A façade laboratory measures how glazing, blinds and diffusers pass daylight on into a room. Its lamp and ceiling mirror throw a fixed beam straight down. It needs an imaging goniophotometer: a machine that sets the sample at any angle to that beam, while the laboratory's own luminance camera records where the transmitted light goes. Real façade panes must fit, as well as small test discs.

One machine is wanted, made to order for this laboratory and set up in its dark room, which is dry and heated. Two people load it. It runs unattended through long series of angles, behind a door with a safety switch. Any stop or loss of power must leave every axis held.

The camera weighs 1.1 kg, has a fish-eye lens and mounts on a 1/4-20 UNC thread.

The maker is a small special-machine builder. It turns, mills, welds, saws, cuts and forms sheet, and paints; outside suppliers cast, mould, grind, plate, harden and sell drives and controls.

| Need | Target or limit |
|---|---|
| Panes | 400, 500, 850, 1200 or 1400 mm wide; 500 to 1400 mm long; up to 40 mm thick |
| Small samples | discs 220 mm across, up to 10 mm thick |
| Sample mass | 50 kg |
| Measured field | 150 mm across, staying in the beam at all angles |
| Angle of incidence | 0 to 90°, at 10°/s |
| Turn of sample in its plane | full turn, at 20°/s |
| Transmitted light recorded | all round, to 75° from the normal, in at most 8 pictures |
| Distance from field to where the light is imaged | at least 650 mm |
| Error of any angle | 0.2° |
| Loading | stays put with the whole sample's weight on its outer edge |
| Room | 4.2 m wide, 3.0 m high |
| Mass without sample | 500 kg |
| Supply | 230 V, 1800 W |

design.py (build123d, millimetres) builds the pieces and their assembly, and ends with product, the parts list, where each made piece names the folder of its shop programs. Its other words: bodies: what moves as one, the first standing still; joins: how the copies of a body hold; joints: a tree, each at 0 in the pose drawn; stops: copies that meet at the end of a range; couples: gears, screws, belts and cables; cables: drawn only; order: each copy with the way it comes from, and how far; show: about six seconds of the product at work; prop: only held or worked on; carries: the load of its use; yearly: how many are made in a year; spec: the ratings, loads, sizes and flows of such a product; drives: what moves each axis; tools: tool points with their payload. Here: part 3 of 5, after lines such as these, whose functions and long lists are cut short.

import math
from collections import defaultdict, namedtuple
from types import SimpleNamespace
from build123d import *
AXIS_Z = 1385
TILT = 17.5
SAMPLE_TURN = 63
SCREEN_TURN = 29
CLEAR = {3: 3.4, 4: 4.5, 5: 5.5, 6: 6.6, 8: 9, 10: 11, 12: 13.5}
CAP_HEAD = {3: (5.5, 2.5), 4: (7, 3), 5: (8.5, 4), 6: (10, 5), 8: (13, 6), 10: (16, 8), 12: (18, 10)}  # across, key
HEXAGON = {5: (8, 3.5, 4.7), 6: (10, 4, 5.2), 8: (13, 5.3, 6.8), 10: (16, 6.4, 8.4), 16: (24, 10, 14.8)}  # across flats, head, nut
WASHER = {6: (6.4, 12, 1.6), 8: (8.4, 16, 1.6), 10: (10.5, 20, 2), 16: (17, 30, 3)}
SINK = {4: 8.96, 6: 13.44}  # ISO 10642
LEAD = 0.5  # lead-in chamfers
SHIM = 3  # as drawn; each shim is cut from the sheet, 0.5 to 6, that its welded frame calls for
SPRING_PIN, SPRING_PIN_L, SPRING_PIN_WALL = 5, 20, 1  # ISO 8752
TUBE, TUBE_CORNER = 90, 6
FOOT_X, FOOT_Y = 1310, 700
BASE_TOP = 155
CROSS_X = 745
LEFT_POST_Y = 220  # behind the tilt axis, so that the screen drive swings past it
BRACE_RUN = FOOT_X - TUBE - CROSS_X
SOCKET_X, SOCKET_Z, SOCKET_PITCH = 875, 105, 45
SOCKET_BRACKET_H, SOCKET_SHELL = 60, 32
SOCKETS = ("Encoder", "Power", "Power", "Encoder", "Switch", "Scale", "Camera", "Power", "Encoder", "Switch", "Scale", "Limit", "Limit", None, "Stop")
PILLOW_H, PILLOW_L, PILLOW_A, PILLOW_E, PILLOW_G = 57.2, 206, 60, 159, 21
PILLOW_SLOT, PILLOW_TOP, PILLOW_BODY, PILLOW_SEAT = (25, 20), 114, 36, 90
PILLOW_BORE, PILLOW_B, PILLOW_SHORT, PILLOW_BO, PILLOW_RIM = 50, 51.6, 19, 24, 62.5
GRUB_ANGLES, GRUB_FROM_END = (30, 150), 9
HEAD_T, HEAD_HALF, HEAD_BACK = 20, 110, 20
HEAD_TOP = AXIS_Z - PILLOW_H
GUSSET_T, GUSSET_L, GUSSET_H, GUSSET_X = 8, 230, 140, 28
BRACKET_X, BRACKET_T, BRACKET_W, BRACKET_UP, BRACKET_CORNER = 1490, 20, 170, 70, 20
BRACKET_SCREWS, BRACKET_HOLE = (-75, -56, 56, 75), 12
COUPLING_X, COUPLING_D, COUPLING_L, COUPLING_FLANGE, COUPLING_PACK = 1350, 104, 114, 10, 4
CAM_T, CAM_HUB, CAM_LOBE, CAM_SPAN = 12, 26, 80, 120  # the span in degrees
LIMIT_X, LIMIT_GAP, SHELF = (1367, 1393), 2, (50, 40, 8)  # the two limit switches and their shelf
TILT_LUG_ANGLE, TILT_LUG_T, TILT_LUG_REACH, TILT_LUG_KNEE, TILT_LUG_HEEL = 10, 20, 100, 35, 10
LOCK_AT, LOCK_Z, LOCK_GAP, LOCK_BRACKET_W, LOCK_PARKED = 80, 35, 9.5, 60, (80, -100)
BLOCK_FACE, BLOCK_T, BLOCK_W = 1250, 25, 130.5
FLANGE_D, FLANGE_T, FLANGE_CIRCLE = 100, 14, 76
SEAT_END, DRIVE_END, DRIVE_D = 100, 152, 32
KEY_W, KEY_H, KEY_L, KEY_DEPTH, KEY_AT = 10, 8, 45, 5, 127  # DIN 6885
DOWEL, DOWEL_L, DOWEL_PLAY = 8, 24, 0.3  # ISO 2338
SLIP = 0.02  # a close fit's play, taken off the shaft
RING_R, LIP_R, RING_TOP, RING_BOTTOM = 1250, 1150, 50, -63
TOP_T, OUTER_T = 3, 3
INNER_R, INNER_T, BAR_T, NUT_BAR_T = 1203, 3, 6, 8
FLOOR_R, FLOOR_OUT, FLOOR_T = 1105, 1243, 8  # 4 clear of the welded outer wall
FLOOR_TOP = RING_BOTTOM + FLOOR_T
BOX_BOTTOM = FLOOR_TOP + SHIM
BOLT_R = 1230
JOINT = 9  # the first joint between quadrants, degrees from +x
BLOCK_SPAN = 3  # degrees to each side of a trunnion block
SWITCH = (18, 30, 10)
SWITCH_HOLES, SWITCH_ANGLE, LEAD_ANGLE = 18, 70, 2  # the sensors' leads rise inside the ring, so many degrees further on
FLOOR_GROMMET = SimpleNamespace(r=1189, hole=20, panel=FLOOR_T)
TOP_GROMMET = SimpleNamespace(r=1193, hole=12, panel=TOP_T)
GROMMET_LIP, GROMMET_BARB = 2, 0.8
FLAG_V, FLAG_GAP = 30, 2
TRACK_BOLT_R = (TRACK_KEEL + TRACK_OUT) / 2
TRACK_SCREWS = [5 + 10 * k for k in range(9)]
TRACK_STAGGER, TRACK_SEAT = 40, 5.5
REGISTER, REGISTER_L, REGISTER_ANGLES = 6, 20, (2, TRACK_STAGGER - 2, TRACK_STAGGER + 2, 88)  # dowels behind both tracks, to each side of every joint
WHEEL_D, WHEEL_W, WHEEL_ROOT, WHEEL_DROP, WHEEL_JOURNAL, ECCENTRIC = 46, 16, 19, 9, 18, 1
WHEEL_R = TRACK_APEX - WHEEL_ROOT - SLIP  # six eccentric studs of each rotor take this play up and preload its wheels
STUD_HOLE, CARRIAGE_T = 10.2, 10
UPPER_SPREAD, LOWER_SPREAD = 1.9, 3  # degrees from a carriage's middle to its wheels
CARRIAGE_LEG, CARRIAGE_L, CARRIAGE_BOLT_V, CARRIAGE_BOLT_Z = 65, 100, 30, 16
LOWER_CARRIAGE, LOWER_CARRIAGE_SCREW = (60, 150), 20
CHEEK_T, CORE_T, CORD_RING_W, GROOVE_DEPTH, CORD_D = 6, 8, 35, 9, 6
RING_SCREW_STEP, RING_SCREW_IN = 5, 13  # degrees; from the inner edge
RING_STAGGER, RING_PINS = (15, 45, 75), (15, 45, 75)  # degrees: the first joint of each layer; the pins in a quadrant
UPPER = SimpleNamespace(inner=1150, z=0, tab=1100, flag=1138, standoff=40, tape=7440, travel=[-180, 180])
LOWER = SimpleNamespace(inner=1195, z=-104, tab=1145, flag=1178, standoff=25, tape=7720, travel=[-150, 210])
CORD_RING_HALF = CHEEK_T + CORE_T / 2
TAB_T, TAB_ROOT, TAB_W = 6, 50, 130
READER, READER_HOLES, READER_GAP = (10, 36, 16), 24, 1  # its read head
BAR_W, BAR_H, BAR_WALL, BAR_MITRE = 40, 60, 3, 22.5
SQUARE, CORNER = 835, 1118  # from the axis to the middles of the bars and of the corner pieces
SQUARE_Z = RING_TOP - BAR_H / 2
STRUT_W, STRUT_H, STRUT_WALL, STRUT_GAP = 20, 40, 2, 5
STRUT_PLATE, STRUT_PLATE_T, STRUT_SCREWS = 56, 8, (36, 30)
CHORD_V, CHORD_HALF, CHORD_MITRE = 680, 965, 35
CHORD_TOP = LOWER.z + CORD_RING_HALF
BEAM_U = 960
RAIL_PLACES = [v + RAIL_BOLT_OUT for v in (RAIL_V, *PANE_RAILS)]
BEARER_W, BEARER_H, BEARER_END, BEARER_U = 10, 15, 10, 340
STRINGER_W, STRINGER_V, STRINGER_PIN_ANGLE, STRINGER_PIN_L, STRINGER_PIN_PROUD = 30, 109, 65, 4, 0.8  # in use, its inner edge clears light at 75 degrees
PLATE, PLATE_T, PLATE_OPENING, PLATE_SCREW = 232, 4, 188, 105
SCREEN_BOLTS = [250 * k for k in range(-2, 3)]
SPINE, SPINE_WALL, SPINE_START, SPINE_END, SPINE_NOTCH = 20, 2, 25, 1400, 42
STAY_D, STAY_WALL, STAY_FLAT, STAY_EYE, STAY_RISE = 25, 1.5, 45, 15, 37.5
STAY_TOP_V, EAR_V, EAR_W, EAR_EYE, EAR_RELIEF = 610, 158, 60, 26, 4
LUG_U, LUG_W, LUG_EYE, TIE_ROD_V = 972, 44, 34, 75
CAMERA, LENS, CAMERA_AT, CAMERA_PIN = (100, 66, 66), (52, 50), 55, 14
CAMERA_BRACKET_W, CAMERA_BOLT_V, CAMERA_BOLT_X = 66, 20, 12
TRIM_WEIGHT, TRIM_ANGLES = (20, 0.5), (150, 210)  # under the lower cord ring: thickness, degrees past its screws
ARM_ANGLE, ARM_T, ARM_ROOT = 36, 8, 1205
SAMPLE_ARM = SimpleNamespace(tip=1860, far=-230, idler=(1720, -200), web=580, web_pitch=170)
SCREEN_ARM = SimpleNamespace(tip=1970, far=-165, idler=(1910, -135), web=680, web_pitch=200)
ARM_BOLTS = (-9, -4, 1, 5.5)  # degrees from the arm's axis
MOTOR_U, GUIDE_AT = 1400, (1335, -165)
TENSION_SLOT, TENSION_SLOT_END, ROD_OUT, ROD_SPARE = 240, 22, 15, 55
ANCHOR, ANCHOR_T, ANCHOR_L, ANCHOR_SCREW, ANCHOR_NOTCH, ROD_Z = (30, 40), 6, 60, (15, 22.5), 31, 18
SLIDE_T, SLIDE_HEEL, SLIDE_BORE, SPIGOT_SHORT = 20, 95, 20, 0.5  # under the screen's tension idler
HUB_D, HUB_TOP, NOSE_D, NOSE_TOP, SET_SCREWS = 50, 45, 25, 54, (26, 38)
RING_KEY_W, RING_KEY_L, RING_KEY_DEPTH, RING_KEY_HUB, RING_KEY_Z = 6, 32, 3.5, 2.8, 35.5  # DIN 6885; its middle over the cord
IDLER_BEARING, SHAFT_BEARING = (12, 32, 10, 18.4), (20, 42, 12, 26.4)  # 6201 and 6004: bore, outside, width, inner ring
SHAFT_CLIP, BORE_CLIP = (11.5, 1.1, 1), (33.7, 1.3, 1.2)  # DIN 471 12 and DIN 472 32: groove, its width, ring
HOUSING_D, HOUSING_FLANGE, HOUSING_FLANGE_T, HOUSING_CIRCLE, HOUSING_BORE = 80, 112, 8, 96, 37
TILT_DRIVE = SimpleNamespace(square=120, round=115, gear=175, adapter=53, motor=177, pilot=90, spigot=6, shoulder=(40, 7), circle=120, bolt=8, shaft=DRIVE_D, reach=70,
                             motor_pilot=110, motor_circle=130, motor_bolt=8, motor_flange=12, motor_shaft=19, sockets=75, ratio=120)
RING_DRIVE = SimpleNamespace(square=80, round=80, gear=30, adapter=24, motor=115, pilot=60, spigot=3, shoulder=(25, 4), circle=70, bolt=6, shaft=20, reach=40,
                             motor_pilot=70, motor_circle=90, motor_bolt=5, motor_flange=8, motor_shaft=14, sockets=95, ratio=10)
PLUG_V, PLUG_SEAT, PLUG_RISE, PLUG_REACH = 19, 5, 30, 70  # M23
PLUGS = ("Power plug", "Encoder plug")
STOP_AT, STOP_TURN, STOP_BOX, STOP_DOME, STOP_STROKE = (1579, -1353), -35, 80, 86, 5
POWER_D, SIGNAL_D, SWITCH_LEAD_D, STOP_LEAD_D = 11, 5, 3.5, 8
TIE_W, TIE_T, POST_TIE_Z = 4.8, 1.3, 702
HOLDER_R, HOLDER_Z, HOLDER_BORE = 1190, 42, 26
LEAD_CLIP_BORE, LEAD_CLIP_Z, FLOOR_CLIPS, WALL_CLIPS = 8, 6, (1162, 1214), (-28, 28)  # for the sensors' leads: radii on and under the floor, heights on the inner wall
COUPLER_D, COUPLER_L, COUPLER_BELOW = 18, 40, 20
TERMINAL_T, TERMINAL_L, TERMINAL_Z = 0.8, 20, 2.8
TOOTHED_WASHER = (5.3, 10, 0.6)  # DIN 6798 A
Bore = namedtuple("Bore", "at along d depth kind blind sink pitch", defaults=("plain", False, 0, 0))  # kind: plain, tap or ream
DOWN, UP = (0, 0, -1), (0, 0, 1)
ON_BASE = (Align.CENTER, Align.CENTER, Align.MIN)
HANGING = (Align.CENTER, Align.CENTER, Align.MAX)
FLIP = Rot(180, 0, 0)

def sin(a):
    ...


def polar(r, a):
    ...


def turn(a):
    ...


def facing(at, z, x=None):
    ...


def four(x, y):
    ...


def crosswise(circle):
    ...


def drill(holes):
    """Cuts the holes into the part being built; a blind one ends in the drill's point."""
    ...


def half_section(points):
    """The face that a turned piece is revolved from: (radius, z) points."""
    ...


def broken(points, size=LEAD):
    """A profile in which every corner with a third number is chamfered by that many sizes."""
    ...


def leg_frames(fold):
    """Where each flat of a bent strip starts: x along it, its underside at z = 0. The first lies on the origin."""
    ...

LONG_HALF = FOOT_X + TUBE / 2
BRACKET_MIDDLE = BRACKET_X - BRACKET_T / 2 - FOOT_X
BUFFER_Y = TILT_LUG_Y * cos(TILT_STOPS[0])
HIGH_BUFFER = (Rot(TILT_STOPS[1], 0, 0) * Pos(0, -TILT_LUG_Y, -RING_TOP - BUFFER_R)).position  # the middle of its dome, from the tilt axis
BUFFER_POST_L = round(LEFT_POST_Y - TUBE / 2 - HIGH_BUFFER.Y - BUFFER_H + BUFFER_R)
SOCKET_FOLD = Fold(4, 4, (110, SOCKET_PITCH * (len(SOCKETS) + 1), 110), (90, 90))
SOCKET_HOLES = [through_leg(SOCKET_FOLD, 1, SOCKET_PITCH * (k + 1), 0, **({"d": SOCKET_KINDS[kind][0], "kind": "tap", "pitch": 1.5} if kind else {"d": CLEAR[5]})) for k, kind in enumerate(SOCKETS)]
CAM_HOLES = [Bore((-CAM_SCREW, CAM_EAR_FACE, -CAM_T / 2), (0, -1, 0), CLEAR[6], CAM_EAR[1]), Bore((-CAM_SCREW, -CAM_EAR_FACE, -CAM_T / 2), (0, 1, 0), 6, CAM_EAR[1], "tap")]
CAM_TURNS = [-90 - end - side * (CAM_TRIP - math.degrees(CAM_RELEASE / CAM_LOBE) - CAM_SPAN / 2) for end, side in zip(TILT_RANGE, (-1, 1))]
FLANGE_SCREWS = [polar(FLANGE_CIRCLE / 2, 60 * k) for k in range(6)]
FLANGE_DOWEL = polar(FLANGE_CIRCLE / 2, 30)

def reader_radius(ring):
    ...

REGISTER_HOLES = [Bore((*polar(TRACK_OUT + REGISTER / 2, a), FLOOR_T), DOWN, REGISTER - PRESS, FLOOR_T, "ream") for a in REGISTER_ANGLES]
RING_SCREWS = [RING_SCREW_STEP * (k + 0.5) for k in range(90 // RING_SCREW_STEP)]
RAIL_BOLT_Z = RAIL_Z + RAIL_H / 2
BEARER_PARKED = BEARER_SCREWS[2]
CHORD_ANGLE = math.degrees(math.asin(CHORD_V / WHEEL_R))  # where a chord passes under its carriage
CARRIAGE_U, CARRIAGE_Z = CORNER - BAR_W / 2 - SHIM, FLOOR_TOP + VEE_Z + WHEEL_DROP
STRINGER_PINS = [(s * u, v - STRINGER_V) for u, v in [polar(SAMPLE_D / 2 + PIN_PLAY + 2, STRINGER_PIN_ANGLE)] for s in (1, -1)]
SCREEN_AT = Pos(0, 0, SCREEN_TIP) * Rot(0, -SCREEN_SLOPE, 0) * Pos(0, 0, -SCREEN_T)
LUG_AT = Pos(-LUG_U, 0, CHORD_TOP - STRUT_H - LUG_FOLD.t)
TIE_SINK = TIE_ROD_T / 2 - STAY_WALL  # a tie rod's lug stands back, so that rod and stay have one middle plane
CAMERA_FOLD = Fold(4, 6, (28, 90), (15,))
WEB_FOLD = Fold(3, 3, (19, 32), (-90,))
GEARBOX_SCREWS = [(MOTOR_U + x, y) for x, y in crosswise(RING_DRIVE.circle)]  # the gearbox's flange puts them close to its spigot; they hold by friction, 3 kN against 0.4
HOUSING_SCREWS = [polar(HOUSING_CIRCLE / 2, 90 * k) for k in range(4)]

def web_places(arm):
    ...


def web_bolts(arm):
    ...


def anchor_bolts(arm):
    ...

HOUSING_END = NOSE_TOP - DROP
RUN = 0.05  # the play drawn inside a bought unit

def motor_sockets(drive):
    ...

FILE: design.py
def make_pillow_housing():
    hub = PILLOW_TOP - PILLOW_H
    with BuildPart() as housing:
        with BuildSketch():
            RectangleRounded(PILLOW_L, PILLOW_A, 0.3 * PILLOW_A)
        extrude(amount=PILLOW_G)
        fillet(housing.edges().group_by(Axis.Z)[-1], 2)
        with BuildSketch(Plane.XZ):
            with Locations((0, PILLOW_H)):
                Circle(hub)
            Polygon((-1.12 * hub, 0.5 * PILLOW_G), (1.12 * hub, 0.5 * PILLOW_G), (hub, PILLOW_H), (-hub, PILLOW_H), align=None)
        extrude(amount=PILLOW_BODY / 2, both=True)
        with Locations(Pos(0, 0, PILLOW_H) * Rot(0, 40, 0)):  # the grease nipple
            Cylinder(3.5, hub + 3, align=ON_BASE)
            Cylinder(2.2, hub + 7, align=ON_BASE)
        with Locations((0, 0, PILLOW_H)):
            Sphere(PILLOW_SEAT / 2 + 0.2, mode=Mode.SUBTRACT)  # the insert swivels in this seat
        with Locations((0, PILLOW_BODY / 2, PILLOW_H)):
            Box(PILLOW_BO + 0.6, PILLOW_BODY, PILLOW_SEAT + 0.4, mode=Mode.SUBTRACT)  # the insert goes in here, turned on edge
        Box(1.7 * hub, PILLOW_A - 14, 0.6 * PILLOW_G, mode=Mode.SUBTRACT)  # hollow below
        with BuildSketch():
            with Locations((-PILLOW_E / 2, 0), (PILLOW_E / 2, 0)):
                SlotOverall(*PILLOW_SLOT)
        extrude(amount=PILLOW_G, mode=Mode.SUBTRACT)
    return housing.part


def make_pillow_outer_ring():
    with BuildPart() as ring:
        Sphere(PILLOW_SEAT / 2)
        Cylinder(PILLOW_SEAT, PILLOW_BO, mode=Mode.INTERSECT)
        Cylinder(PILLOW_RIM / 2 + RUN, PILLOW_BO, mode=Mode.SUBTRACT)
        with Locations((0, 0, -PILLOW_BO / 2), (0, 0, PILLOW_BO / 2)):
            Cylinder(0.2 * PILLOW_RIM + 0.3 * PILLOW_SEAT, 2.4, mode=Mode.SUBTRACT)  # the seals lie a little deep
    return ring.part


GRUB_HOLES = [Bore((*polar(PILLOW_RIM / 2, a), PILLOW_B - GRUB_FROM_END), (*polar(-1, a), 0), 10, (PILLOW_RIM - PILLOW_BORE) / 2 + 1, "tap", pitch=1.25) for a in GRUB_ANGLES]


def make_pillow_inner_ring():
    with BuildPart() as ring:
        Cylinder(PILLOW_RIM / 2, PILLOW_B, align=ON_BASE)
        chamfer(ring.edges().filter_by(GeomType.CIRCLE), 0.6)
        Cylinder(PILLOW_BORE / 2, 3 * PILLOW_B, mode=Mode.SUBTRACT)
        drill(GRUB_HOLES)
    return ring.part


def make_bearing_inner(size):
    bore, _, width, ring = size
    with BuildPart() as inner:
        revolve(half_section(broken([(bore / 2, 0, 0.6), (ring / 2, 0), (ring / 2, width), (bore / 2, width, 0.6)])), Axis.Z)
    return inner.part


def make_bearing_outer(size):
    _, outside, width, ring = size
    with BuildPart() as outer:
        revolve(half_section(broken([(ring / 2 + RUN, 0), (outside / 2, 0, 0.6), (outside / 2, width, 0.6), (ring / 2 + RUN, width)])), Axis.Z)
    return outer.part


def make_shaft_clip():
    inner = SHAFT_CLIP[0] / 2
    with BuildPart() as ring:
        with BuildSketch():
            with Locations((0, 0.36)):
                Circle(inner + 1.44)
            with Locations((0, -0.6 * inner)):
                Rectangle(10.1, 2 * inner, align=(Align.CENTER, Align.MAX))
            Circle(inner + 3.3, mode=Mode.INTERSECT)
            Circle(inner, mode=Mode.SUBTRACT)
            Rectangle(3.3, 2 * inner, align=(Align.CENTER, Align.MAX), mode=Mode.SUBTRACT)
            with Locations((-3.35, -6.5), (3.35, -6.5)):
                Circle(0.85, mode=Mode.SUBTRACT)  # for the pliers
        extrude(amount=SHAFT_CLIP[2])
    return ring.part


def make_bore_clip():
    outer = BORE_CLIP[0] / 2
    with BuildPart() as ring:
        with BuildSketch():
            Circle(outer + 1)
            with Locations((0, -0.64)):
                Circle(outer - 2.56, mode=Mode.SUBTRACT)
            with Locations((0, -outer)):
                Rectangle(16, 12)
            Circle(outer, mode=Mode.INTERSECT)
            Rectangle(6.6, 2 * outer, align=(Align.CENTER, Align.MAX), mode=Mode.SUBTRACT)
            with Locations((-5.8, -12.9), (5.8, -12.9)):
                Circle(1.25, mode=Mode.SUBTRACT)  # for the pliers
        extrude(amount=BORE_CLIP[2])
    return ring.part


SWITCH_SEAT = SWITCH[2] - 3.2


def make_switch():
    """An inductive switch that senses through its top."""
    with BuildPart() as switch:
        Box(*SWITCH, align=ON_BASE)
        fillet(switch.edges().filter_by(Axis.Z), 2)
        with Locations(*[(0, s * SWITCH_HOLES / 2, SWITCH[2]) for s in (1, -1)]):
            CounterBoreHole(CLEAR[3] / 2, 3, SWITCH[2] - SWITCH_SEAT)
    return switch.part


STOP_BASE_H, STOP_LID_H, STOP_STEM, STOP_CROWN = 24, 28, 30, 32


def make_stop_base():
    with BuildPart() as base:
        with BuildSketch():
            RectangleRounded(STOP_BOX, STOP_BOX, 8)
        extrude(amount=STOP_BASE_H)
        with Locations(facing((0, -STOP_BOX / 2, STOP_BASE_H / 2), (0, -1, 0))):  # the cable gland
            Cylinder(11, 12, align=ON_BASE)
            Cylinder(8, 24, align=ON_BASE)
    return base.part


def make_stop_lid():
    with BuildPart() as lid:
        with BuildSketch():
            RectangleRounded(STOP_BOX, STOP_BOX, 8)
        extrude(amount=STOP_LID_H)
        fillet(lid.edges().group_by(Axis.Z)[-1], 5)
        with Locations(*[(*p, STOP_LID_H) for p in four(STOP_BOX / 2 - 9, STOP_BOX / 2 - 9)]):
            Hole(4, 8)
        revolve(half_section([(0, 0), (STOP_STEM / 2 + 4, 0), (STOP_STEM / 2 + 4, STOP_STROKE + 4), (STOP_STEM / 2 + RUN, STOP_STROKE + 4), (STOP_STEM / 2 + RUN, STOP_LID_H), (0, STOP_LID_H)]), Axis.Z, mode=Mode.SUBTRACT)
    return lid.part


def make_stop_dome():
    rim = STOP_LID_H + STOP_STROKE
    with BuildPart() as dome:
        with BuildSketch(Plane.XZ):
            with BuildLine():
                Polyline((0, rim + STOP_CROWN), (0, STOP_STROKE), (STOP_STEM / 2 + 3.9, STOP_STROKE), (STOP_STEM / 2 + 3.9, STOP_STROKE + 4), (STOP_STEM / 2, STOP_STROKE + 4), (STOP_STEM / 2, rim), (STOP_DOME / 2, rim), (STOP_DOME / 2, rim + 3))
                Spline((STOP_DOME / 2, rim + 3), (0, rim + STOP_CROWN), tangents=((-0.3, 1), (-1, 0)))
            make_face()
        revolve(axis=Axis.Z)
    return dome.part


def make_tie(corners):
    """A cable tie, drawn tight round these corners, with its head at the first."""
    with BuildPart() as tie:
        with BuildSketch():
            Polygon(*corners, align=None)
            offset(amount=TIE_T)
            with Locations(corners[0]):
                Circle(4)
            Polygon(*corners, align=None, mode=Mode.SUBTRACT)
        extrude(amount=TIE_W / 2, both=True)
    return tie.part


POST_TIE = [(-TUBE / 2, -TUBE / 2), (TUBE / 2 + POWER_D + 1, -TUBE / 2), (TUBE / 2 + POWER_D + 1, 26), (TUBE / 2, TUBE / 2), (-TUBE / 2, TUBE / 2)]
BEAM_TIE = [(STRUT_W / 2, -STRUT_H / 2), (STRUT_W / 2 + SIGNAL_D + 2, -4), (STRUT_W / 2 + SIGNAL_D + 2, 4), (STRUT_W / 2, STRUT_H / 2), (-STRUT_W / 2, STRUT_H / 2), (-STRUT_W / 2, -STRUT_H / 2)]


def make_cable_holder(height):
    """A stand-off with a tie round the leads, which run along y."""
    with BuildPart() as holder:
        Box(25, 25, 2, align=ON_BASE)
        Cylinder(4, height - HOLDER_BORE / 2, align=ON_BASE)
        with BuildSketch(Plane.XZ):
            with Locations((0, height)):
                Circle(HOLDER_BORE / 2 + TIE_T)
                Circle(HOLDER_BORE / 2, mode=Mode.SUBTRACT)
        extrude(amount=TIE_W / 2, both=True)
    return holder.part

def make_cable_clip(bore, height):
    """The leads run along y."""
    with BuildPart() as clip:
        Box(14, 14, 1, align=ON_BASE)
        with BuildSketch(Plane.XZ):
            with Locations((0, height)):
                Circle(height - 0.5)
                Circle(bore / 2 + 0.4, mode=Mode.SUBTRACT)
        extrude(amount=4, both=True)
    return clip.part


def make_grommet(size):
    """Its groove starts at z = 0; it is pushed in, barb first, from above."""
    hole, lip, top = size.hole / 2, GROMMET_LIP, size.panel
    with BuildPart() as grommet:
        revolve(half_section(broken([(hole - lip, -lip, 1), (hole - LEAD, -lip), (hole + GROMMET_BARB, 0), (hole, 0), (hole, top), (hole + lip, top), (hole + lip, top + lip, 2), (hole - lip, top + lip, 2)])), Axis.Z)
    return grommet.part


def make_toothed_washer():
    bore, outside, thickness = TOOTHED_WASHER
    with BuildPart() as washer:
        with BuildSketch():
            Circle(outside / 2)
            Circle(bore / 2, mode=Mode.SUBTRACT)
            with PolarLocations(outside / 2, 11):
                Rectangle(2.4, 0.5, mode=Mode.SUBTRACT)
        extrude(amount=thickness)
    return washer.part


def make_earth_terminal():
    """A crimped ring terminal; its lead leaves along +x."""
    with BuildPart() as terminal:
        with BuildSketch():
            Circle(5)
            Rectangle(TERMINAL_L - 5, 4, align=(Align.MIN, Align.CENTER))
            Circle(2.65, mode=Mode.SUBTRACT)
        extrude(amount=TERMINAL_T)
        with Locations(facing((TERMINAL_L, 0, TERMINAL_Z), (1, 0, 0))):
            Cylinder(TERMINAL_Z - 0.1, 10, align=HANGING)
    return terminal.part


# ---------------------------------------------------------------- standard parts

def shank(d, length):
    return [(0, -length), (d / 2 - 0.1 * min(d, 6), -length), (d / 2, 0.1 * min(d, 6) - length)]


def socket_screw(rim, key, depth):
    with BuildPart() as screw:
        revolve(half_section(rim), Axis.Z)
        with BuildSketch(Plane.XY.offset(rim[-1][1])):
            RegularPolygon(key / 2, 6, major_radius=False)
        extrude(amount=-depth, mode=Mode.SUBTRACT)
    return screw.part


def make_cap_screw(d, length):
    head, key = CAP_HEAD[round(d)]
    return socket_screw([*shank(d, length), (d / 2, 0), (head / 2, 0), (head / 2, 0.9 * d), (0.45 * head, d), (0, d)], key, 0.55 * d)


def make_button_screw(d, length):
    return socket_screw([*shank(d, length), (d / 2, 0), (0.95 * d, 0), (0.95 * d, 0.1 * d), (0.75 * d, 0.36 * d), (0.39 * d, 0.55 * d), (0, 0.55 * d)], 0.6 * d, 0.33 * d)


def make_sunk_screw(d, length):
    return socket_screw([*shank(d, length), (d / 2, (d - SINK[d]) / 2), (SINK[d] / 2, 0), (0, 0)], {4: 2.5, 6: 4}[d], 0.43 * d)


def make_set_screw(d, length):
    return socket_screw([*shank(d, length), (d / 2, 0), (0, 0)], d / 2, 0.39 * length)


def hexagon(d, height):
    flats = HEXAGON[d][0]
    with BuildPart() as head:
        with BuildSketch():
            RegularPolygon(flats / 2, 6, major_radius=False)
        extrude(amount=height)
        revolve(half_section([(0, 0), (flats / 2, 0), (0.58 * flats, 0.062 * flats), (0.58 * flats, height - 0.062 * flats), (flats / 2, height), (0, height)]), Axis.Z, mode=Mode.INTERSECT)
    return head.part


def make_bolt(d, length):
    with BuildPart() as bolt:
        add(hexagon(d, HEXAGON[d][1]))
        revolve(half_section([*shank(d, length), (d / 2, 0), (0, 0)]), Axis.Z)
    return bolt.part


def make_nut(d, height=None):
    with BuildPart() as nut:
        add(hexagon(d, height or HEXAGON[d][2]))
        Hole(d / 2)
    return nut.part


def make_washer(d):
    bore, outside, thickness = WASHER[d]
    with BuildPart() as washer:
        Cylinder(outside / 2, thickness, align=ON_BASE)
        Hole(bore / 2)
    return washer.part


def make_dowel(d, length):
    with BuildPart() as dowel:
        Cylinder(d / 2, length, align=ON_BASE)
        chamfer(dowel.edges().filter_by(GeomType.CIRCLE), d / 10)
    return dowel.part


def make_spring_pin():
    with BuildPart() as pin:
        Cylinder(SPRING_PIN / 2, SPRING_PIN_L, align=HANGING)
        chamfer(pin.edges().filter_by(GeomType.CIRCLE), SPRING_PIN_WALL / 2)
        Hole(SPRING_PIN / 2 - SPRING_PIN_WALL)
        Box(0.6, SPRING_PIN, SPRING_PIN_L, align=(Align.CENTER, Align.MAX, Align.MAX), mode=Mode.SUBTRACT)
    return pin.part


def make_rod(d, length):
    with BuildPart() as rod:
        revolve(half_section([*shank(d, length), (d / 2, 0), (0, 0)]), Axis.Z)
    return rod.part


# ---------------------------------------------------------------- where each copy stands, what holds it, and when it goes in

RING = Pos(0, 0, AXIS_Z) * Rot(TILT, 0, 0)
SAMPLE = RING * turn(SAMPLE_TURN)
SCREEN = RING * turn(SCREEN_TURN)
QUADRANTS = [RING * turn(JOINT + 90 * k) for k in range(4)]
ARMS = [RING * turn(ARM_ANGLE), RING * turn(ARM_ANGLE + 180)]
OUTWARD, INWARD, SIDES = (1, 0, 0), (-1, 0, 0), (1, -1)
LYING = Rot(90, 0, 0)
TRUNNIONS = [RING * turn(a) * facing((BLOCK_FACE, 0, 0), OUTWARD, (0, 1, 0)) for a in (180, 0)]
POSTS = [(-FOOT_X, LEFT_POST_Y), (FOOT_X, 0)]
TILT_LUG = turn(180 - TILT_LUG_ANGLE) * Pos(RING_R, 0, 0) * LYING
LEFT_HEAD = Pos(-FOOT_X, 0, HEAD_TOP) * turn(180)
BUFFER_POST = facing((-FOOT_X, LEFT_POST_Y - TUBE / 2, AXIS_Z + HIGH_BUFFER.Z), (0, -1, 0))
SOCKET_BRACKET = facing((SOCKET_X - SOCKET_FOLD.legs[1] / 2 - SOCKET_FOLD.t - SOCKET_FOLD.radius, FOOT_Y + TUBE / 2, SOCKET_Z), OUTWARD, (0, 1, 0))
STOP = Pos(*STOP_AT) * turn(STOP_TURN)
SHELF_TOP = AXIS_Z - CAM_LOBE - LIMIT_GAP - SWITCH[2]
SENSOR_ANGLES = [JOINT + SWITCH_ANGLE + 90 * k for k in (3, 1)]  # of the sample's sensors and the screen's
RISERS = [RING * turn(a + LEAD_ANGLE) for a in SENSOR_ANGLES]

places, where, bodies = defaultdict(list), {}, defaultdict(list, frame=[])
joins, joints, couples, order = [], [], [], []


def put(piece, body, spots):
    """Places copies of a piece on a body, and gives their names."""
    names = []
    for spot in spots if isinstance(spots, list) else [spots]:
        places[piece].append(spot)
        names.append(f"{piece}-{len(places[piece])}")
        where[names[-1]] = spot
    bodies[body] += names
    return names


def point(frame, x=0, y=0, z=0):
    return (frame * Pos(x, y, z)).position


def way(frame, direction=UP):
    return tuple(round(c, 6) for c in point(frame, *direction) - frame.position)


def step(names, direction, travel):
    return [{"put": names, "from": direction, "travel": travel}]


def by_path(names, *moves):
    """A step whose way in is several straight moves, given as (frame, direction, length) from the place outward."""
    return [{"put": names, "path": [[round(c * length, 2) for c in way(frame, direction)] for frame, direction, length in moves]}]


def fit(names, travel, direction=UP):
    """Steps for copies that do not touch each other; each comes in along an axis of its own."""
    by_way = defaultdict(list)
    for name in names:
        by_way[way(where[name], direction)].append(name)
    return [{"put": same, "from": heading, "travel": travel} for heading, same in by_way.items()]


def singly(names, travel, direction=UP):
    return [s for name in names for s in fit([name], travel, direction)]


def group(name, steps):
    order.append({"group": name, "steps": steps})
    return ["@" + name]


def join(kind, pairs):
    joins.extend([a, b, kind] for a, b in pairs)


def round_about(names):
    return zip(names, names[1:] + names[:1])


def hinge(name, on, frame, **more):
    joints.append({"name": name, "type": "hinge", "on": on, "moves": name, "at": tuple(frame.position), "axis": way(frame), **more})
    return name


def bolted(screw, nut, body, heads, grip):
    """Screws with nuts under the grip; gives the steps that fit them."""
    return fit(put(screw, body, heads), grip + 20) + fit(put(nut, body, [at * Pos(0, 0, -grip) * FLIP for at in heads]), 15)


def build_base():
    middle, slant = BASE_TOP - TUBE / 2, facing((0, 0, 0), (1, 0, 1), (-1, 0, 1))
    feet, head_z = four(FOOT_X, FOOT_Y), HEAD_TOP - HEAD_T
    longs = put("Long beam", "frame", [Pos(0, -s * FOOT_Y, middle) * turn(90) * LYING for s in SIDES])
    crosses = put("Cross beam", "frame", [Pos(x, 0, middle) * LYING for x in (-FOOT_X, FOOT_X, -CROSS_X, CROSS_X)])
    caps = put("End cap", "frame", [facing((math.copysign(LONG_HALF, x), y, middle), (x, 0, 0), UP) for x, y in feet])
    sleeves = put("Foot sleeve", "frame", [Pos(x, y, BASE_TOP) for x, y in feet])
    posts = put("Post", "frame", [Pos(x, y, BASE_TOP) for x, y in POSTS])
    braces = put("Inner brace", "frame", [Pos(math.copysign(CROSS_X + TUBE / 2, x), y, BASE_TOP) * turn(180 * (x < 0)) * slant for x, y in POSTS])
    props = put("Side brace", "frame", [Pos(FOOT_X, -s * (TUBE / 2 + BRACE_RUN), BASE_TOP) * turn(90 * s) * slant for s in SIDES])
    heads = put("Left head", "frame", LEFT_HEAD) + put("Right head", "frame", Pos(FOOT_X, 0, HEAD_TOP))
    gussets = put("Gusset", "frame", [facing((s * GUSSET_X + GUSSET_T / 2 - FOOT_X, LEFT_POST_Y - TUBE / 2, head_z), INWARD, (0, -1, 0)) for s in SIDES])
    bracket = put("Socket bracket", "frame", SOCKET_BRACKET)
    buffer_post = put("Buffer post", "frame", BUFFER_POST)
    shelf = put("Switch shelf", "frame", Pos(FOOT_X + TUBE / 2, 0, SHELF_TOP))
    lock = put("Lock bracket", "frame", Pos(0, 0, AXIS_Z) * TILT_LUG * Pos(LOCK_AT, 0, TILT_LUG_T / 2 + LOCK_GAP))
    beam_at_foot = [longs[y > 0] for _, y in feet]
    join("weld", [*[(a, b) for a in longs for b in crosses], *zip(caps, beam_at_foot), *zip(sleeves, beam_at_foot), *zip(posts, crosses), *zip(braces, posts), *zip(braces, crosses[2:]),  # MAG
                  *[(a, b) for a in props for b in (posts[1], crosses[1])], *zip(heads, posts), *[(a, b) for a in gussets for b in (posts[0], heads[0])], (bracket[0], longs[1]),
                  (buffer_post[0], posts[0]), (shelf[0], posts[1]), (lock[0], heads[0])])
    sockets = [put(f"{kind} socket", "frame", SOCKET_BRACKET * facing(hole.at, hole.along) * Pos(0, 0, SOCKET_FOLD.t))[0] for kind, hole in zip(SOCKETS, SOCKET_HOLES) if kind]
    buffers = [step(put("Buffer stud", "frame", at) + put("Buffer", "frame", at), way(at), 25)[0] for at in (LEFT_HEAD * Pos(0, -BUFFER_Y), BUFFER_POST * Pos(0, 0, BUFFER_POST_L))]
    return (step(longs[:1], UP, 100) + step(crosses, UP, 100) + step(longs[1:], (0, 1, 0), 100) + fit(caps, 10) + fit(sleeves, 100) + fit(posts, 50) + step(braces + props, UP, 100) + fit(heads, 30)
            + fit(buffer_post, 30) + step(shelf, OUTWARD, 30) + step(lock, UP, 30) + step(gussets, (0, -1, 0), 30) + step(bracket, (0, 1, 0), 30) + fit(put("Foot", "frame", [Pos(x, y, 0) for x, y in feet]), 130, DOWN)
            + fit(put("Washer M16", "frame", [Pos(x, y, BASE_TOP) for x, y in feet]), 30) + fit(put("Nut M16", "frame", [Pos(x, y, BASE_TOP + WASHER[16][2]) for x, y in feet]), 30) + fit(sockets, SOCKET_SHELL + 5) + buffers)


def lead_clips(spots, seats):
    clips = put("Lead clip", "elevation", spots)
    join("glue", zip(clips, seats))  # epoxy
    return fit(clips, 10)


def build_ring_box():
    bars = put("Bottom bar", "elevation", [q * Pos(0, 0, BOX_BOTTOM) for q in QUADRANTS])
    inner = put("Slotted inner wall", "elevation", QUADRANTS[0]) + put("Inner wall", "elevation", QUADRANTS[1:])
    blocks = put("Trunnion block", "elevation", TRUNNIONS)
    outer = (put("Slotted wall", "elevation", RING * turn(BLOCK_SPAN)) + put("Short wall", "elevation", QUADRANTS[1]) + put("Long wall", "elevation", RING * turn(180 + BLOCK_SPAN))
             + put("Short wall", "elevation", QUADRANTS[3]))
    nut_bars = put("Nut bar", "elevation", [arm * Pos(0, 0, RING_TOP - TOP_T - NUT_BAR_T) for arm in ARMS])
    tops = [put("Plain top plate" if k % 2 else "Arm top plate", "elevation", q * Pos(0, 0, RING_TOP - TOP_T))[0] for k, q in enumerate(QUADRANTS)]
    lugs = put("Tilt lug", "elevation", [RING * TILT_LUG, RING * FLIP * TILT_LUG])
    join("weld", [*round_about(bars), *round_about(inner), *round_about(tops), *zip(inner, bars), *zip(outer, bars), *zip(tops, inner), *zip(tops, outer), outer[:2], outer[2:],  # TIG, unbroken seams, back-stepped
                  *zip(blocks, bars[1::2]), *zip(blocks, tops[1::2]), *zip(blocks, outer[1::2]), *zip(blocks, (outer[2], outer[0])), *zip(nut_bars, inner[::2]), *zip(lugs, outer[1:3])])
    # The blocks are welded last, on one propped mandrel through both pilots and the inner wall's windows.
    # What runout is left, and the ring's sag, move the trunnion's end by up to 0.5, and lining up leaves 0.25. That and the trunnion's slope bend a disc pack 0.7 degrees, of the 1 that it takes.
    weldment = group("ring weldment", singly(bars, 20) + singly(inner, 20) + fit(nut_bars, 20) + singly(outer, 30, (1, 1, 0)) + singly(tops, 20) + fit(lugs, 30, OUTWARD) + fit(blocks, 40))
    trunnions = put("Drive trunnion", "elevation", TRUNNIONS[0]) + put("Idle trunnion", "elevation", TRUNNIONS[1])
    dowels = put("Dowel 8x24", "elevation", [at * Pos(*FLANGE_DOWEL, -DOWEL_L / 2) for at in TRUNNIONS])
    join("press", zip(dowels, blocks))
    screws = put("Screw M10x35", "elevation", [at * Pos(*p, FLANGE_T) for at in TRUNNIONS for p in FLANGE_SCREWS])
    grommets = fit(put("Top grommet", "elevation", [at * Pos(TOP_GROMMET.r, 0, RING_TOP - TOP_T) for at in RISERS]), 10)
    clips = lead_clips([at * facing((INNER_R - RUN, 0, z), INWARD, (0, 1, 0)) for at in RISERS for z in WALL_CLIPS], [wall for wall in (inner[3], inner[1]) for _ in WALL_CLIPS])
    return group("ring box", step(weldment, UP, 10) + fit(dowels, 20) + fit(trunnions, 20) + fit(screws, 40) + grommets + clips)


def switches(piece, body, spots):
    return fit(put(piece, body, spots), 15) + fit(put("Screw M3x12", body, [at * Pos(0, s * SWITCH_HOLES / 2, SWITCH_SEAT) for at in spots for s in SIDES]), 18)


SENSORS = [RING * turn(SENSOR_ANGLES[0]) * Pos(0, 0, FLOOR_TOP), RING * turn(SENSOR_ANGLES[1]) * Pos(0, 0, RING_BOTTOM) * FLIP]  # on the floor, and under it


def build_floor():
    floors = put("Floor", "elevation", [q * Pos(0, 0, RING_BOTTOM) for q in QUADRANTS])
    steps = []
    for floor in floors:
        dowels = put("Dowel 6x20", "elevation", [where[floor] * Pos(hole.at) * Pos(0, 0, -(FLOOR_T + REGISTER_L) / 2) for hole in REGISTER_HOLES])
        join("press", [(dowel, floor) for dowel in dowels])
        steps += step(group(floor.lower().replace("-", " "), fit([floor], 10) + fit(dowels, 20)), way(RING), 25)
    upper = put("Upper track", "elevation", [q * turn(TRACK_STAGGER) * Pos(0, 0, FLOOR_TOP) for q in QUADRANTS])
    lower = put("Lower track", "elevation", [q * turn(TRACK_STAGGER) * Pos(0, 0, RING_BOTTOM) for q in QUADRANTS])
    screws = put("Screw M6x25", "elevation", [q * Pos(*polar(TRACK_BOLT_R, a), FLOOR_TOP + TRACK_SEAT) for q in QUADRANTS for a in TRACK_SCREWS])
    steps = singly(lower, 20) + steps + singly(upper, 20) + fit(screws, 35) + switches("Switch", "elevation", [at * Pos(ring.flag, 0) for at, ring in zip(SENSORS, (UPPER, LOWER))])
    for at, ring in zip(SENSORS, (UPPER, LOWER)):
        steps += fit(put(f"Standoff {ring.standoff}", "elevation", [at * Pos(reader_radius(ring), s * READER_HOLES / 2) for s in SIDES]), 15)
    steps += fit(put("Floor grommet", "elevation", RISERS[1] * Pos(FLOOR_GROMMET.r, 0, RING_BOTTOM)), 15)
    return steps + lead_clips([RISERS[0] * Pos(FLOOR_CLIPS[0], 0, FLOOR_TOP) * turn(90), RISERS[1] * Pos(FLOOR_CLIPS[1], 0, RING_BOTTOM) * turn(90) * FLIP], (floors[3], floors[1]))


def reader(k):
    ring = (UPPER, LOWER)[k]
    at = SENSORS[k] * Pos(reader_radius(ring), 0, ring.standoff)
    return fit(put("Read head", "elevation", at), 30) + fit(put("Screw M3x20", "elevation", [at * Pos(0, s * READER_HOLES / 2, READER[2]) for s in SIDES]), 25)


def carriage(body, block, frame, spread, face, flipped, datum):
    """Two V-wheels on a block, built aside. On two neighbouring carriages of a rotor one wheel is concentric: these two, shimmed, give the rotor its centre."""
    steps = step(block, UP, 10)
    for side in SIDES:
        kind, eccentric = ("Datum wheel", 0) if datum and side > 0 else ("Wheel", ECCENTRIC)
        hole = frame * turn(side * spread) * Pos(WHEEL_R, 0, face) * (FLIP if flipped else Location())
        at = hole * Pos(0, -eccentric)
        wheel = hinge(f"{kind.lower()} {len(places[kind]) + 1}", body, at)
        steps += fit(put(f"{kind} stud", body, at) + put(kind, wheel, at), 25, DOWN) + fit(put("Nut M10", body, hole * Pos(0, 0, CARRIAGE_T)), 14)
    return group(block[0].lower().replace("-", " "), steps)


def cord_ring(name, body, frame, ring, side, tab_angles, splice_angles=(), weight_angles=()):
    """Three pinned layers with staggered joints, screwed from the side on which the tabs lie, and the scale round that side's cheek. Gives the ring and the steps that fix it."""
    def near(a, angles, reach):
        return any(abs((a - t + 180) % 360 - 180) < reach for t in angles)

    cheek_z, toward = side * (CORE_T + CHEEK_T) / 2, (0, 0, side)
    layers = [put(f"{name} {piece}", body, [frame * turn(stagger + 90 * k) * Pos(0, 0, ring.z + z - thickness / 2) for k in range(4)])
              for stagger, (piece, z, thickness) in zip(RING_STAGGER, (("tapped cheek", -cheek_z, CHEEK_T), ("core", 0, CORE_T), ("cheek", cheek_z, CHEEK_T)))]

    def head(a, over=0):
        return frame * facing((*polar(ring.inner + RING_SCREW_IN, a), ring.z + side * (CORD_RING_HALF + over)), toward)

    pin_angles = [RING_STAGGER[0] + 90 * k + a for k in range(4) for a in RING_PINS]
    pins = put("Spring pin", body, [head(a) for a in pin_angles])
    join("press", [(pin, layer[(a - stagger) % 360 // 90]) for pin, a in zip(pins, pin_angles) for layer, stagger in zip(layers, RING_STAGGER)])
    splices = put("Splice plate", body, [frame * turn(a) * Pos(0, 0, ring.z + CORD_RING_HALF) for a in splice_angles])
    screws = [90 * k + a for k in range(4) for a in RING_SCREWS]
    on_tabs, on_splices = [a for a in screws if near(a, tab_angles, RING_SCREW_STEP)], [a for a in screws if near(a, splice_angles, 2 * RING_SCREW_STEP)]
    on_weights = [a for a in screws if near(a, weight_angles, RING_SCREW_STEP)]
    tape = put(f"{name} scale", body, RING * turn(SENSOR_ANGLES[ring is LOWER] - ring.travel[1]) * Pos(0, 0, ring.z + cheek_z))
    join("glue", [(tape[0], cheek) for cheek in layers[-1]])
    steps = (singly(sum(layers, []), 15, toward) + fit(pins, 25) + fit(splices, 15) + fit(put("Screw M5x20", body, [head(a) for a in screws if a not in on_tabs + on_splices + on_weights]), 25)
             + fit(put("Screw M5x25", body, [head(a, TAB_T) for a in on_splices]), 30) + [{"put": tape, "in_place": "wound"}])
    fixing = fit(put("Screw M5x25", body, [head(a, TAB_T) for a in on_tabs if a not in on_weights]), 30)
    for a in on_weights:
        fixing += fit(put(f"Screw M5x{55 if a in on_tabs else 50}", body, head(a, TAB_T * (a in on_tabs))), 60)
    if weight_angles:
        fixing += fit(put("Trim weight", body, [frame * turn(a) * Pos(0, 0, ring.z - CORD_RING_HALF) for a in weight_angles]), 35, DOWN)
        fixing += fit(put("Nut M5", body, [head(a, -2 * CORD_RING_HALF - TRIM_WEIGHT[0]) * FLIP for a in on_weights]), 15)
    return group(f"{name.lower()} cord ring", steps), fixing


def strut(piece, body, frame, bar_u, bar_z, side, tab):
    """A strut with its plate and tab, welded aside and screwed to the middle of a bar."""
    face = bar_u + BAR_W / 2
    plate = put("Strut plate", body, frame * facing((face, 0, bar_z), OUTWARD, (0, 1, 0)))
    tube = put(piece, body, frame * facing((face + STRUT_PLATE_T, 0, bar_z + side * (BAR_H - STRUT_H) / 2), OUTWARD, (0, 1, 0)))
    join("weld", [plate + tube, tube + tab])  # TIG
    built = group(tube[0].lower().replace("-", " "), fit(plate, 10) + fit(tube, 10) + fit(tab, 10, (0, 0, side)))
    heads = [frame * facing((face - BAR_W, v, bar_z + z), INWARD) for v, z in four(STRUT_SCREWS[0] / 2, STRUT_SCREWS[1] / 2)]
    return step(built, way(frame, OUTWARD), 20) + fit(put("Bar spacer", body, heads), 45) + fit(put("Screw M6x50", body, heads), 55)


def flag(body, frame, ring, side, bolt, nut):
    """A bolt in a tab, whose head passes the reference switch."""
    face = (FLOOR_TOP if side < 0 else RING_BOTTOM) - side * (SWITCH[2] + FLAG_GAP + HEXAGON[8][1])
    at = [frame * facing((ring.flag, FLAG_V, z), (0, 0, side)) for z in (ring.z + side * (CORD_RING_HALF + TAB_T), face)]
    return fit(put(nut, body, at[0]), 10) + fit(put(bolt, body, at[1]), 35)


def build_sample_rotor():
    body, frames = "sample azimuth", [SAMPLE * turn(45 * k) for k in range(8)]
    bars = [put(("Rail bar", "Corner bar", "Side bar", "Corner bar")[k % 4], body, f * Pos(CORNER if k % 2 else SQUARE, 0, SQUARE_Z) * LYING)[0] for k, f in enumerate(frames)]
    tabs = put("Upper tab", body, [f * Pos(0, 0, UPPER.z - CORD_RING_HALF - TAB_T) for f in frames])
    join("weld", [*round_about(bars), *zip(tabs[1::2], bars[1::2])])  # TIG
    steps = step(group("sample frame", singly(bars, 70, (0, 1, 0)) + fit(tabs[1::2], 10, DOWN)), UP, 10)
    for f, tab in zip(frames[::2], tabs[::2]):
        steps += strut("Upper strut", body, f, SQUARE, SQUARE_Z, -1, [tab])
    steps += fit(put("Corner spacer", body, [f * facing((CARRIAGE_U + SHIM, s * CARRIAGE_BOLT_V, CARRIAGE_BOLT_Z), INWARD) for f in frames[1::2] for s in SIDES]), 45)
    bearers = [f * facing((SQUARE, 0, SQUARE_Z - BAR_H / 2), INWARD, (0, 1, 0)) for f in frames[2::4]]
    steps += (fit(put("Bearer", body, bearers), 25, (0, 1, 0))
              + fit(put("Black screw M4x20", body, [at * facing((s * BEARER_PARKED, BEARER_H, 0), (0, 1, 0)) for at in bearers for s in SIDES]), 25))
    stringers = [f * facing((SQUARE, 0, SQUARE_Z - BAR_H / 2), DOWN, (0, 1, 0)) for f in frames[::4]]
    steps += (fit(put("Stringer", body, stringers), 20) + fit(put("Sunk screw M4x8", body, [at * Pos(s * BEARER_U, 0, PLATE_T) for at in stringers for s in SIDES]), 12)
              + fit(put("Set screw M4x4", body, [at * Pos(*p, PLATE_T + STRINGER_PIN_PROUD) for at in stringers for p in STRINGER_PINS]), 8))
    for f, bar in zip(frames[::4], bars[::4]):
        inserts = put("Rail insert", body, [f * facing((SQUARE - BAR_W / 2 + BAR_WALL, s * v, RAIL_BOLT_Z), OUTWARD) for v in RAIL_PLACES for s in SIDES])
        join("glue", [(insert, bar) for insert in inserts])  # epoxy
        steps += fit(inserts, 45)
    ring, screws = cord_ring("Upper", body, SAMPLE, UPPER, -1, range(0, 360, 45))
    rotor = group("sample rotor", steps + step(ring, way(RING), 70) + screws + flag(body, frames[0], UPPER, -1, "Bolt M8x30", "Nut M8"))
    # The rotor lies on gauge blocks; each carriage is slid out on to the track and screwed on at once.
    steps = step(rotor, way(RING), 100)
    for k, f in enumerate(frames[1::2]):
        block = put("Upper carriage", body, f * facing((CARRIAGE_U, 0, CARRIAGE_Z), (0, 1, 0), INWARD))
        steps += (fit(put("Carriage shim", body, f * facing((CARRIAGE_U + SHIM, 0, CARRIAGE_BOLT_Z), INWARD, (0, 1, 0))), 20)
                  + step(carriage(body, block, f, UPPER_SPREAD, CARRIAGE_Z, False, k < 2), way(f, INWARD), 60)
                  + step(put("Corner plate", body, f * facing((CORNER + BAR_W / 2, 0, CARRIAGE_BOLT_Z), OUTWARD, (0, 1, 0))), way(f), 50)
                  + fit(put("Screw M8x65", body, [f * facing((CARRIAGE_U - CARRIAGE_T, s * CARRIAGE_BOLT_V, CARRIAGE_BOLT_Z), INWARD) for s in SIDES]), 75))
    return steps + reader(0)


CAMERA_HEADS = [SCREEN * Pos(-BEAM_U, s * CAMERA_BOLT_V, CHORD_TOP) for s in SIDES]


def build_screen_rotor():
    body, frames, chord_z = "screen azimuth", [SCREEN * turn(90 * s) for s in SIDES], CHORD_TOP - BAR_H / 2
    chords = put("Chord", body, [f * Pos(CHORD_V, 0, chord_z) * LYING for f in frames])
    beams = [put(piece, body, SCREEN * Pos(s * BEAM_U, 0, CHORD_TOP - STRUT_H / 2) * LYING)[0] for piece, s in (("Screen beam", 1), ("Camera beam", -1))]
    angles = [CHORD_MITRE, 180 - CHORD_MITRE, -CHORD_MITRE, CHORD_MITRE - 180, 90, -90]
    tabs = put("Lower tab", body, [SCREEN * turn(a) * Pos(0, 0, CHORD_TOP) for a in angles])
    lugs = put("Stay lug", body, [SCREEN * Pos(-sink / sin(STAY_RISE), s * v) * LUG_AT for v, sink in ((STAY_TOP_V, 0), (TIE_ROD_V, TIE_SINK)) for s in SIDES])
    join("weld", [*[(a, b) for a in chords for b in beams], *zip(tabs, [chords[0]] * 2 + [chords[1]] * 2), *[(lug, beams[1]) for lug in lugs]])  # TIG
    steps = step(group("screen frame", fit(beams, 50, (0, 1, 0)) + fit(chords, 20, OUTWARD) + fit(tabs[:4], 10) + fit(lugs, 10, DOWN)), UP, 10)
    for f, tab in zip(frames, tabs[4:]):
        steps += strut("Lower strut", body, f, CHORD_V, chord_z, 1, [tab])
    steps += fit(put("Beam spacer", body, [SCREEN * Pos(BEAM_U, v, CHORD_TOP - STRUT_H) * FLIP for v in SCREEN_BOLTS] + CAMERA_HEADS), 45)
    ring, screws = cord_ring("Lower", body, SCREEN, LOWER, 1, angles, [RING_STAGGER[-1] + 90 * k for k in range(4)], TRIM_ANGLES)
    rotor = group("screen rotor", steps + step(ring, way(RING, DOWN), 90) + screws + flag(body, frames[0], LOWER, 1, "Bolt M8x16", "Thin nut M8"))
    # The rotor is raised on gauge blocks; each carriage is set down on its chord, slid out on to the track and screwed on at once.
    steps, top = step(rotor, way(RING, DOWN), 100), CHORD_TOP + SHIM + CARRIAGE_T
    for k, (a, over) in enumerate(((CHORD_ANGLE, False), (-CHORD_ANGLE, True), (180 - CHORD_ANGLE, True), (180 + CHORD_ANGLE, False))):
        f, seat = SCREEN * turn(a), SCREEN * Pos(*polar(WHEEL_R, a), CHORD_TOP)
        block = put("Lower carriage", body, f * (Pos(WHEEL_R, 0, top) * FLIP if over else Pos(WHEEL_R, 0, top - CARRIAGE_T)))
        steps += (fit(put("Carriage shim", body, seat), 10) + by_path(carriage(body, block, f, LOWER_SPREAD, top, True, k < 2), (f, INWARD, 17), (f, UP, 15), (f, INWARD, 150))
                  + fit(put("Screw M8x16", body, [seat * Pos(s * LOWER_CARRIAGE_SCREW, 0, -BAR_WALL) * FLIP for s in SIDES]), 80))
    return steps + reader(1)


def servo(name, case, frame, drive, fixed, output, rotor, spin, plugs_up):
    """A gearbox and its motor. Gives the gearbox's copies, the steps that fit the motor, and its plugs."""
    motor_at = frame * Pos(0, 0, drive.gear + drive.adapter) * turn(spin)
    hinge(rotor, fixed, frame)
    shaft = put(f"{name} gearbox output", output, frame * turn(-90) if drive is RING_DRIVE else TRUNNIONS[0] * Pos(0, 0, BRACKET_X - BLOCK_FACE) * turn(90))
    hub = put(f"{name} gearbox input", rotor, frame)
    gearbox = put(f"{case} gearbox", fixed, frame) + put(f"{case} gearbox adapter", fixed, frame) + shaft + hub
    motor = put(f"{name} motor", fixed, motor_at) + put(f"{name} motor rotor", rotor, motor_at)
    join("clamp", [hub + motor[1:]])
    couples.append({"follows": rotor, "drive": output, "ratio": drive.ratio * (-1 if drive is TILT_DRIVE else 1), "between": hub + shaft, "unit": True})
    screws = put(f"Screw M{drive.motor_bolt}x{25 if drive is TILT_DRIVE else 16}", fixed, [motor_at * Pos(*p, drive.motor_flange) for p in crosswise(drive.motor_circle)])
    plugs = [put(piece, fixed, motor_at * facing((x + PLUG_SEAT, y, z), OUTWARD, UP if plugs_up else DOWN))[0] for piece, (x, y, z) in zip(PLUGS, motor_sockets(drive))]
    return gearbox, fit(motor, drive.adapter + 5) + fit(screws, drive.motor + 30) + fit(plugs, 15), plugs

def build_tilt_axis():
    """Gives the steps on the ring before it is hoisted, and those after."""
    before, seats = [], [Pos(s * FOOT_X, 0, HEAD_TOP) * turn(90 * s) for s in (-1, 1)]
    for seat in seats:
        inner = put("Pillow inner ring", "elevation", seat * Pos(0, PILLOW_SHORT, PILLOW_H) * LYING)
        before += step(put("Pillow housing", "frame", seat) + put("Pillow outer ring", "frame", seat * Pos(0, 0, PILLOW_H) * LYING) + inner, way(seat, (0, -1, 0)), 130)
        before += fit(put("Grub screw", "elevation", [where[inner[0]] * turn(a) * facing(((PILLOW_BORE - SLIP) / 2 + 8, 0, PILLOW_B - GRUB_FROM_END), OUTWARD) for a in GRUB_ANGLES]), 15)
    feet = [seat * Pos(s * PILLOW_E / 2, 0, PILLOW_G) for seat in seats for s in SIDES]
    after = fit(put("Washer M16", "frame", feet), 20) + fit(put("Bolt M16x40", "frame", [at * Pos(0, 0, WASHER[16][2]) for at in feet]), 45)
    key = put("Key", "elevation", TRUNNIONS[0] * facing((0, DRIVE_D / 2 - KEY_DEPTH, KEY_AT), (0, 1, 0), UP))
    coupling = put("Coupling", "elevation", TRUNNIONS[0] * Pos(0, 0, COUPLING_X - BLOCK_FACE))
    face = facing((-BRACKET_X, 0, AXIS_Z), INWARD, UP)
    bracket = put("Gearbox bracket", "frame", face * turn(-90))
    gearbox, motor, _ = servo("Tilt", "Tilt", face, TILT_DRIVE, "frame", "elevation", "tilt motor", 0, True)
    join("clamp", [(coupling[0], "Drive trunnion-1"), (coupling[0], gearbox[2])])
    screws = put("Screw M8x30", "frame", [face * Pos(*p, -BRACKET_T) * FLIP for p in crosswise(TILT_DRIVE.circle)])
    unit = group("tilt gearbox", step(bracket, UP, 10) + step(gearbox, INWARD, 80) + fit(screws, 35))
    foot = LEFT_HEAD * Pos(BRACKET_MIDDLE, 0)
    after += (fit(key, 10) + fit(coupling, 60) + fit(put("Bracket shim", "frame", foot), 10) + step(unit, INWARD, 60)
              + fit(put("Screw M10x40", "frame", [foot * Pos(0, y, -HEAD_T) * FLIP for y in BRACKET_SCREWS]), 45) + motor)
    after += switches("Limit switch", "frame", [Pos(x, 0, SHELF_TOP) for x in LIMIT_X])
    for x, angle in zip(LIMIT_X, CAM_TURNS):
        at = TRUNNIONS[1] * Pos(0, 0, x + CAM_T / 2 - BLOCK_FACE) * turn(angle)
        cam = put("Limit cam", "elevation", at)
        join("clamp", [(cam[0], "Idle trunnion-1")])
        after += fit(cam, 50) + fit(put("Black screw M6x25", "elevation", at * facing(CAM_HOLES[0].at, (0, 1, 0))), 40)
    parked = LEFT_HEAD * Pos(*LOCK_PARKED)
    lock = put("Lock pin", "frame", parked) + put("Lock pin handle", "frame", parked) + put("Lock pin button", "frame", parked)
    join("rests", [(lock[0], "Left head-1")])
    after += step(lock, UP, 70)
    return before, after


def build_idler(name, piece, axle_piece, at):
    hinge(name, "elevation", at)
    seat = at * Pos(0, 0, -IDLER_BEARING[2] / 2)
    wheel, pin = put(piece, name, at), put(axle_piece, "elevation", at)
    outer, inner = put("Idler bearing outer", name, seat), put("Idler bearing inner", "elevation", seat)
    join("press", [wheel + outer, pin + inner])
    bore_clip, shaft_clip = put("Bore circlip", name, seat * Pos(0, 0, -BORE_CLIP[2])), put("Shaft circlip", "elevation", seat * Pos(0, 0, -SHAFT_CLIP[2]))
    join("snap", [bore_clip + wheel, shaft_clip + pin])
    return wheel, group(name, fit(wheel, 10) + fit(outer + inner, 20, DOWN) + fit(bore_clip, 10, DOWN) + fit(pin, 25) + fit(shaft_clip, 10, DOWN))


def build_arm(k):
    """The sample drive (0) and the screen drive (1). Gives the steps that fit it to the ring."""
    arm, size, name, ring, top = ARMS[k], (SAMPLE_ARM, SCREEN_ARM)[k], ("sample", "screen")[k], (UPPER, LOWER)[k], RING_TOP + ARM_T
    rotor, pulley_body, axis = f"{name} azimuth", f"{name} pulley", arm * Pos(MOTOR_U, 0, 0)
    steps = fit(put(f"{name.capitalize()} arm", "elevation", arm * Pos(0, 0, RING_TOP)), 10)
    hinge(pulley_body, "elevation", axis * Pos(0, 0, top))
    gearbox, motor, _ = servo("Ring", name.capitalize(), axis * Pos(0, 0, top), RING_DRIVE, "elevation", pulley_body, f"{name} motor", -90 * (1 - k), k == 1)
    steps += fit(gearbox, 50) + fit(put("Screw M6x16", "elevation", [arm * Pos(*p, RING_TOP) * FLIP for p in GEARBOX_SCREWS]), 25)

    keyed = axis * turn(-90)

    def key(z):
        return fit(put("Ring key", pulley_body, keyed * facing((RING_DRIVE.shaft / 2 - RING_KEY_DEPTH, 0, z + RING_KEY_Z), OUTWARD, UP)), 8)

    def set_screws(length, z):
        return fit(put(f"Set screw M6x{length}", pulley_body, [axis * facing(((RING_DRIVE.shaft - SLIP) / 2 + length, 0, z + up), OUTWARD) for up in SET_SCREWS]), length + 6)

    steps += key(UPPER.z)
    if ring is LOWER:
        shaft, housing = put("Drive shaft", pulley_body, keyed), put("Shaft housing", "elevation", axis)
        outer, inner = put("Shaft bearing outer", "elevation", axis * Pos(0, 0, HOUSING_END)), put("Shaft bearing inner", pulley_body, axis * Pos(0, 0, HOUSING_END))
        join("press", [housing + outer, shaft + inner])
        steps += (fit(shaft, 45, DOWN) + set_screws(6, UPPER.z) + fit(housing, 160, DOWN) + fit(outer + inner, 70, DOWN)
                  + fit(put("Screw M6x16", "elevation", [axis * Pos(*p, RING_TOP - HOUSING_FLANGE_T) * FLIP for p in HOUSING_SCREWS]), 20) + key(LOWER.z))
    webs = put(f"{name.capitalize()} web", "elevation", [arm * Pos(0, 0, RING_TOP - WEB_FOLD.t) * at for at in web_places(size)])
    anchor = put("Rod anchor", "elevation", arm * facing((size.tip, size.idler[1], RING_TOP), (0, -1, 0), INWARD))
    steps += step(webs + anchor, way(arm, DOWN), 20) + bolted("Screw M5x20", "Nut M5", "elevation", [arm * Pos(*p, top) for p in web_bolts(size)], ARM_T + WEB_FOLD.t)
    steps += bolted("Screw M5x20", "Nut M5", "elevation", [arm * Pos(*p, top) for p in anchor_bolts(size)], ARM_T + ANCHOR_T)
    pulley = put("Drive pulley", pulley_body, keyed * Pos(0, 0, ring.z))
    steps += fit(pulley, 60, DOWN) + set_screws(16, ring.z)
    loop, core = put(f"{name.capitalize()} cord", "elevation", arm * Pos(0, 0, ring.z)), f"{('Upper', 'Lower')[k]} core-1"
    # The cord does not cross itself: drive pulley and guide idler run on its outer side, which turns them the other way
    couples.insert(0, {"follows": pulley_body, "drive": rotor, "between": [pulley[0], core], "belt": loop[0], "crossed": True})
    if ring is LOWER:
        heel = arm * Pos(size.idler[0] - SLIDE_HEEL, size.idler[1], top)
        steps += (fit(put("Idler slide", "elevation", arm * Pos(*size.idler, RING_TOP)), 45, DOWN) + fit(put("Black washer M10", "elevation", heel), 10)
                  + fit(put("Black screw M10x25", "elevation", heel * Pos(0, 0, WASHER[10][2])), 30))
    for kind, at, long_axle in (("guide", GUIDE_AT, "Long axle"), ("tension", size.idler, "Tension axle")):
        wheel, built = build_idler(f"{name} {kind} idler", f"{kind.capitalize()} idler", ("Short axle", long_axle)[k], arm * Pos(*at, ring.z))
        couples.append({"follows": f"{name} {kind} idler", "drive": rotor, "between": [wheel[0], core], "belt": loop[0], "crossed": kind == "guide"})
        steps += (step(built, way(arm, DOWN), 50) + fit(put("Washer M10", "elevation", arm * Pos(*at, top)), 10)
                  + fit(put("Screw M10x25", "elevation", arm * Pos(*at, top + WASHER[10][2])), 30))
    length = size.tip + ROD_OUT - size.idler[0] + ROD_SPARE
    pull = arm * facing((size.tip, size.idler[1], ROD_Z), OUTWARD)
    steps += fit(put(f"Rod M8x{length}", "elevation", pull * Pos(0, 0, ROD_OUT)), length) + fit(put("Nut M8", "elevation", pull), 25) + motor
    screws = put("Screw M8x20", "elevation", [arm * Pos(*polar(BOLT_R, a), top) for a in ARM_BOLTS])
    # The cord is threaded round, cut to length with the idler 25 further in, and spliced. Drawn to 160 N, it leaves the screen's idler 38 of its slot, 0.8 % of the cord, for bedding in.
    return step(group(f"{name} drive", steps), way(arm, OUTWARD), 80) + fit(screws, 25) + [{"put": loop, "in_place": "wound"}]


CAMERA_BRACKET = SCREEN * Pos(CAMERA_BOLT_X - BEAM_U, 0, CHORD_TOP - STRUT_H - CAMERA_FOLD.t) * turn(180)
CAMERA_SEAT = CAMERA_BRACKET * leg_frames(CAMERA_FOLD)[1] * Pos(CAMERA_AT, 0, 0)
COUPLER = SCREEN * SCREEN_AT * facing((-COUPLER_BELOW, 0, -SPINE / 2), INWARD)
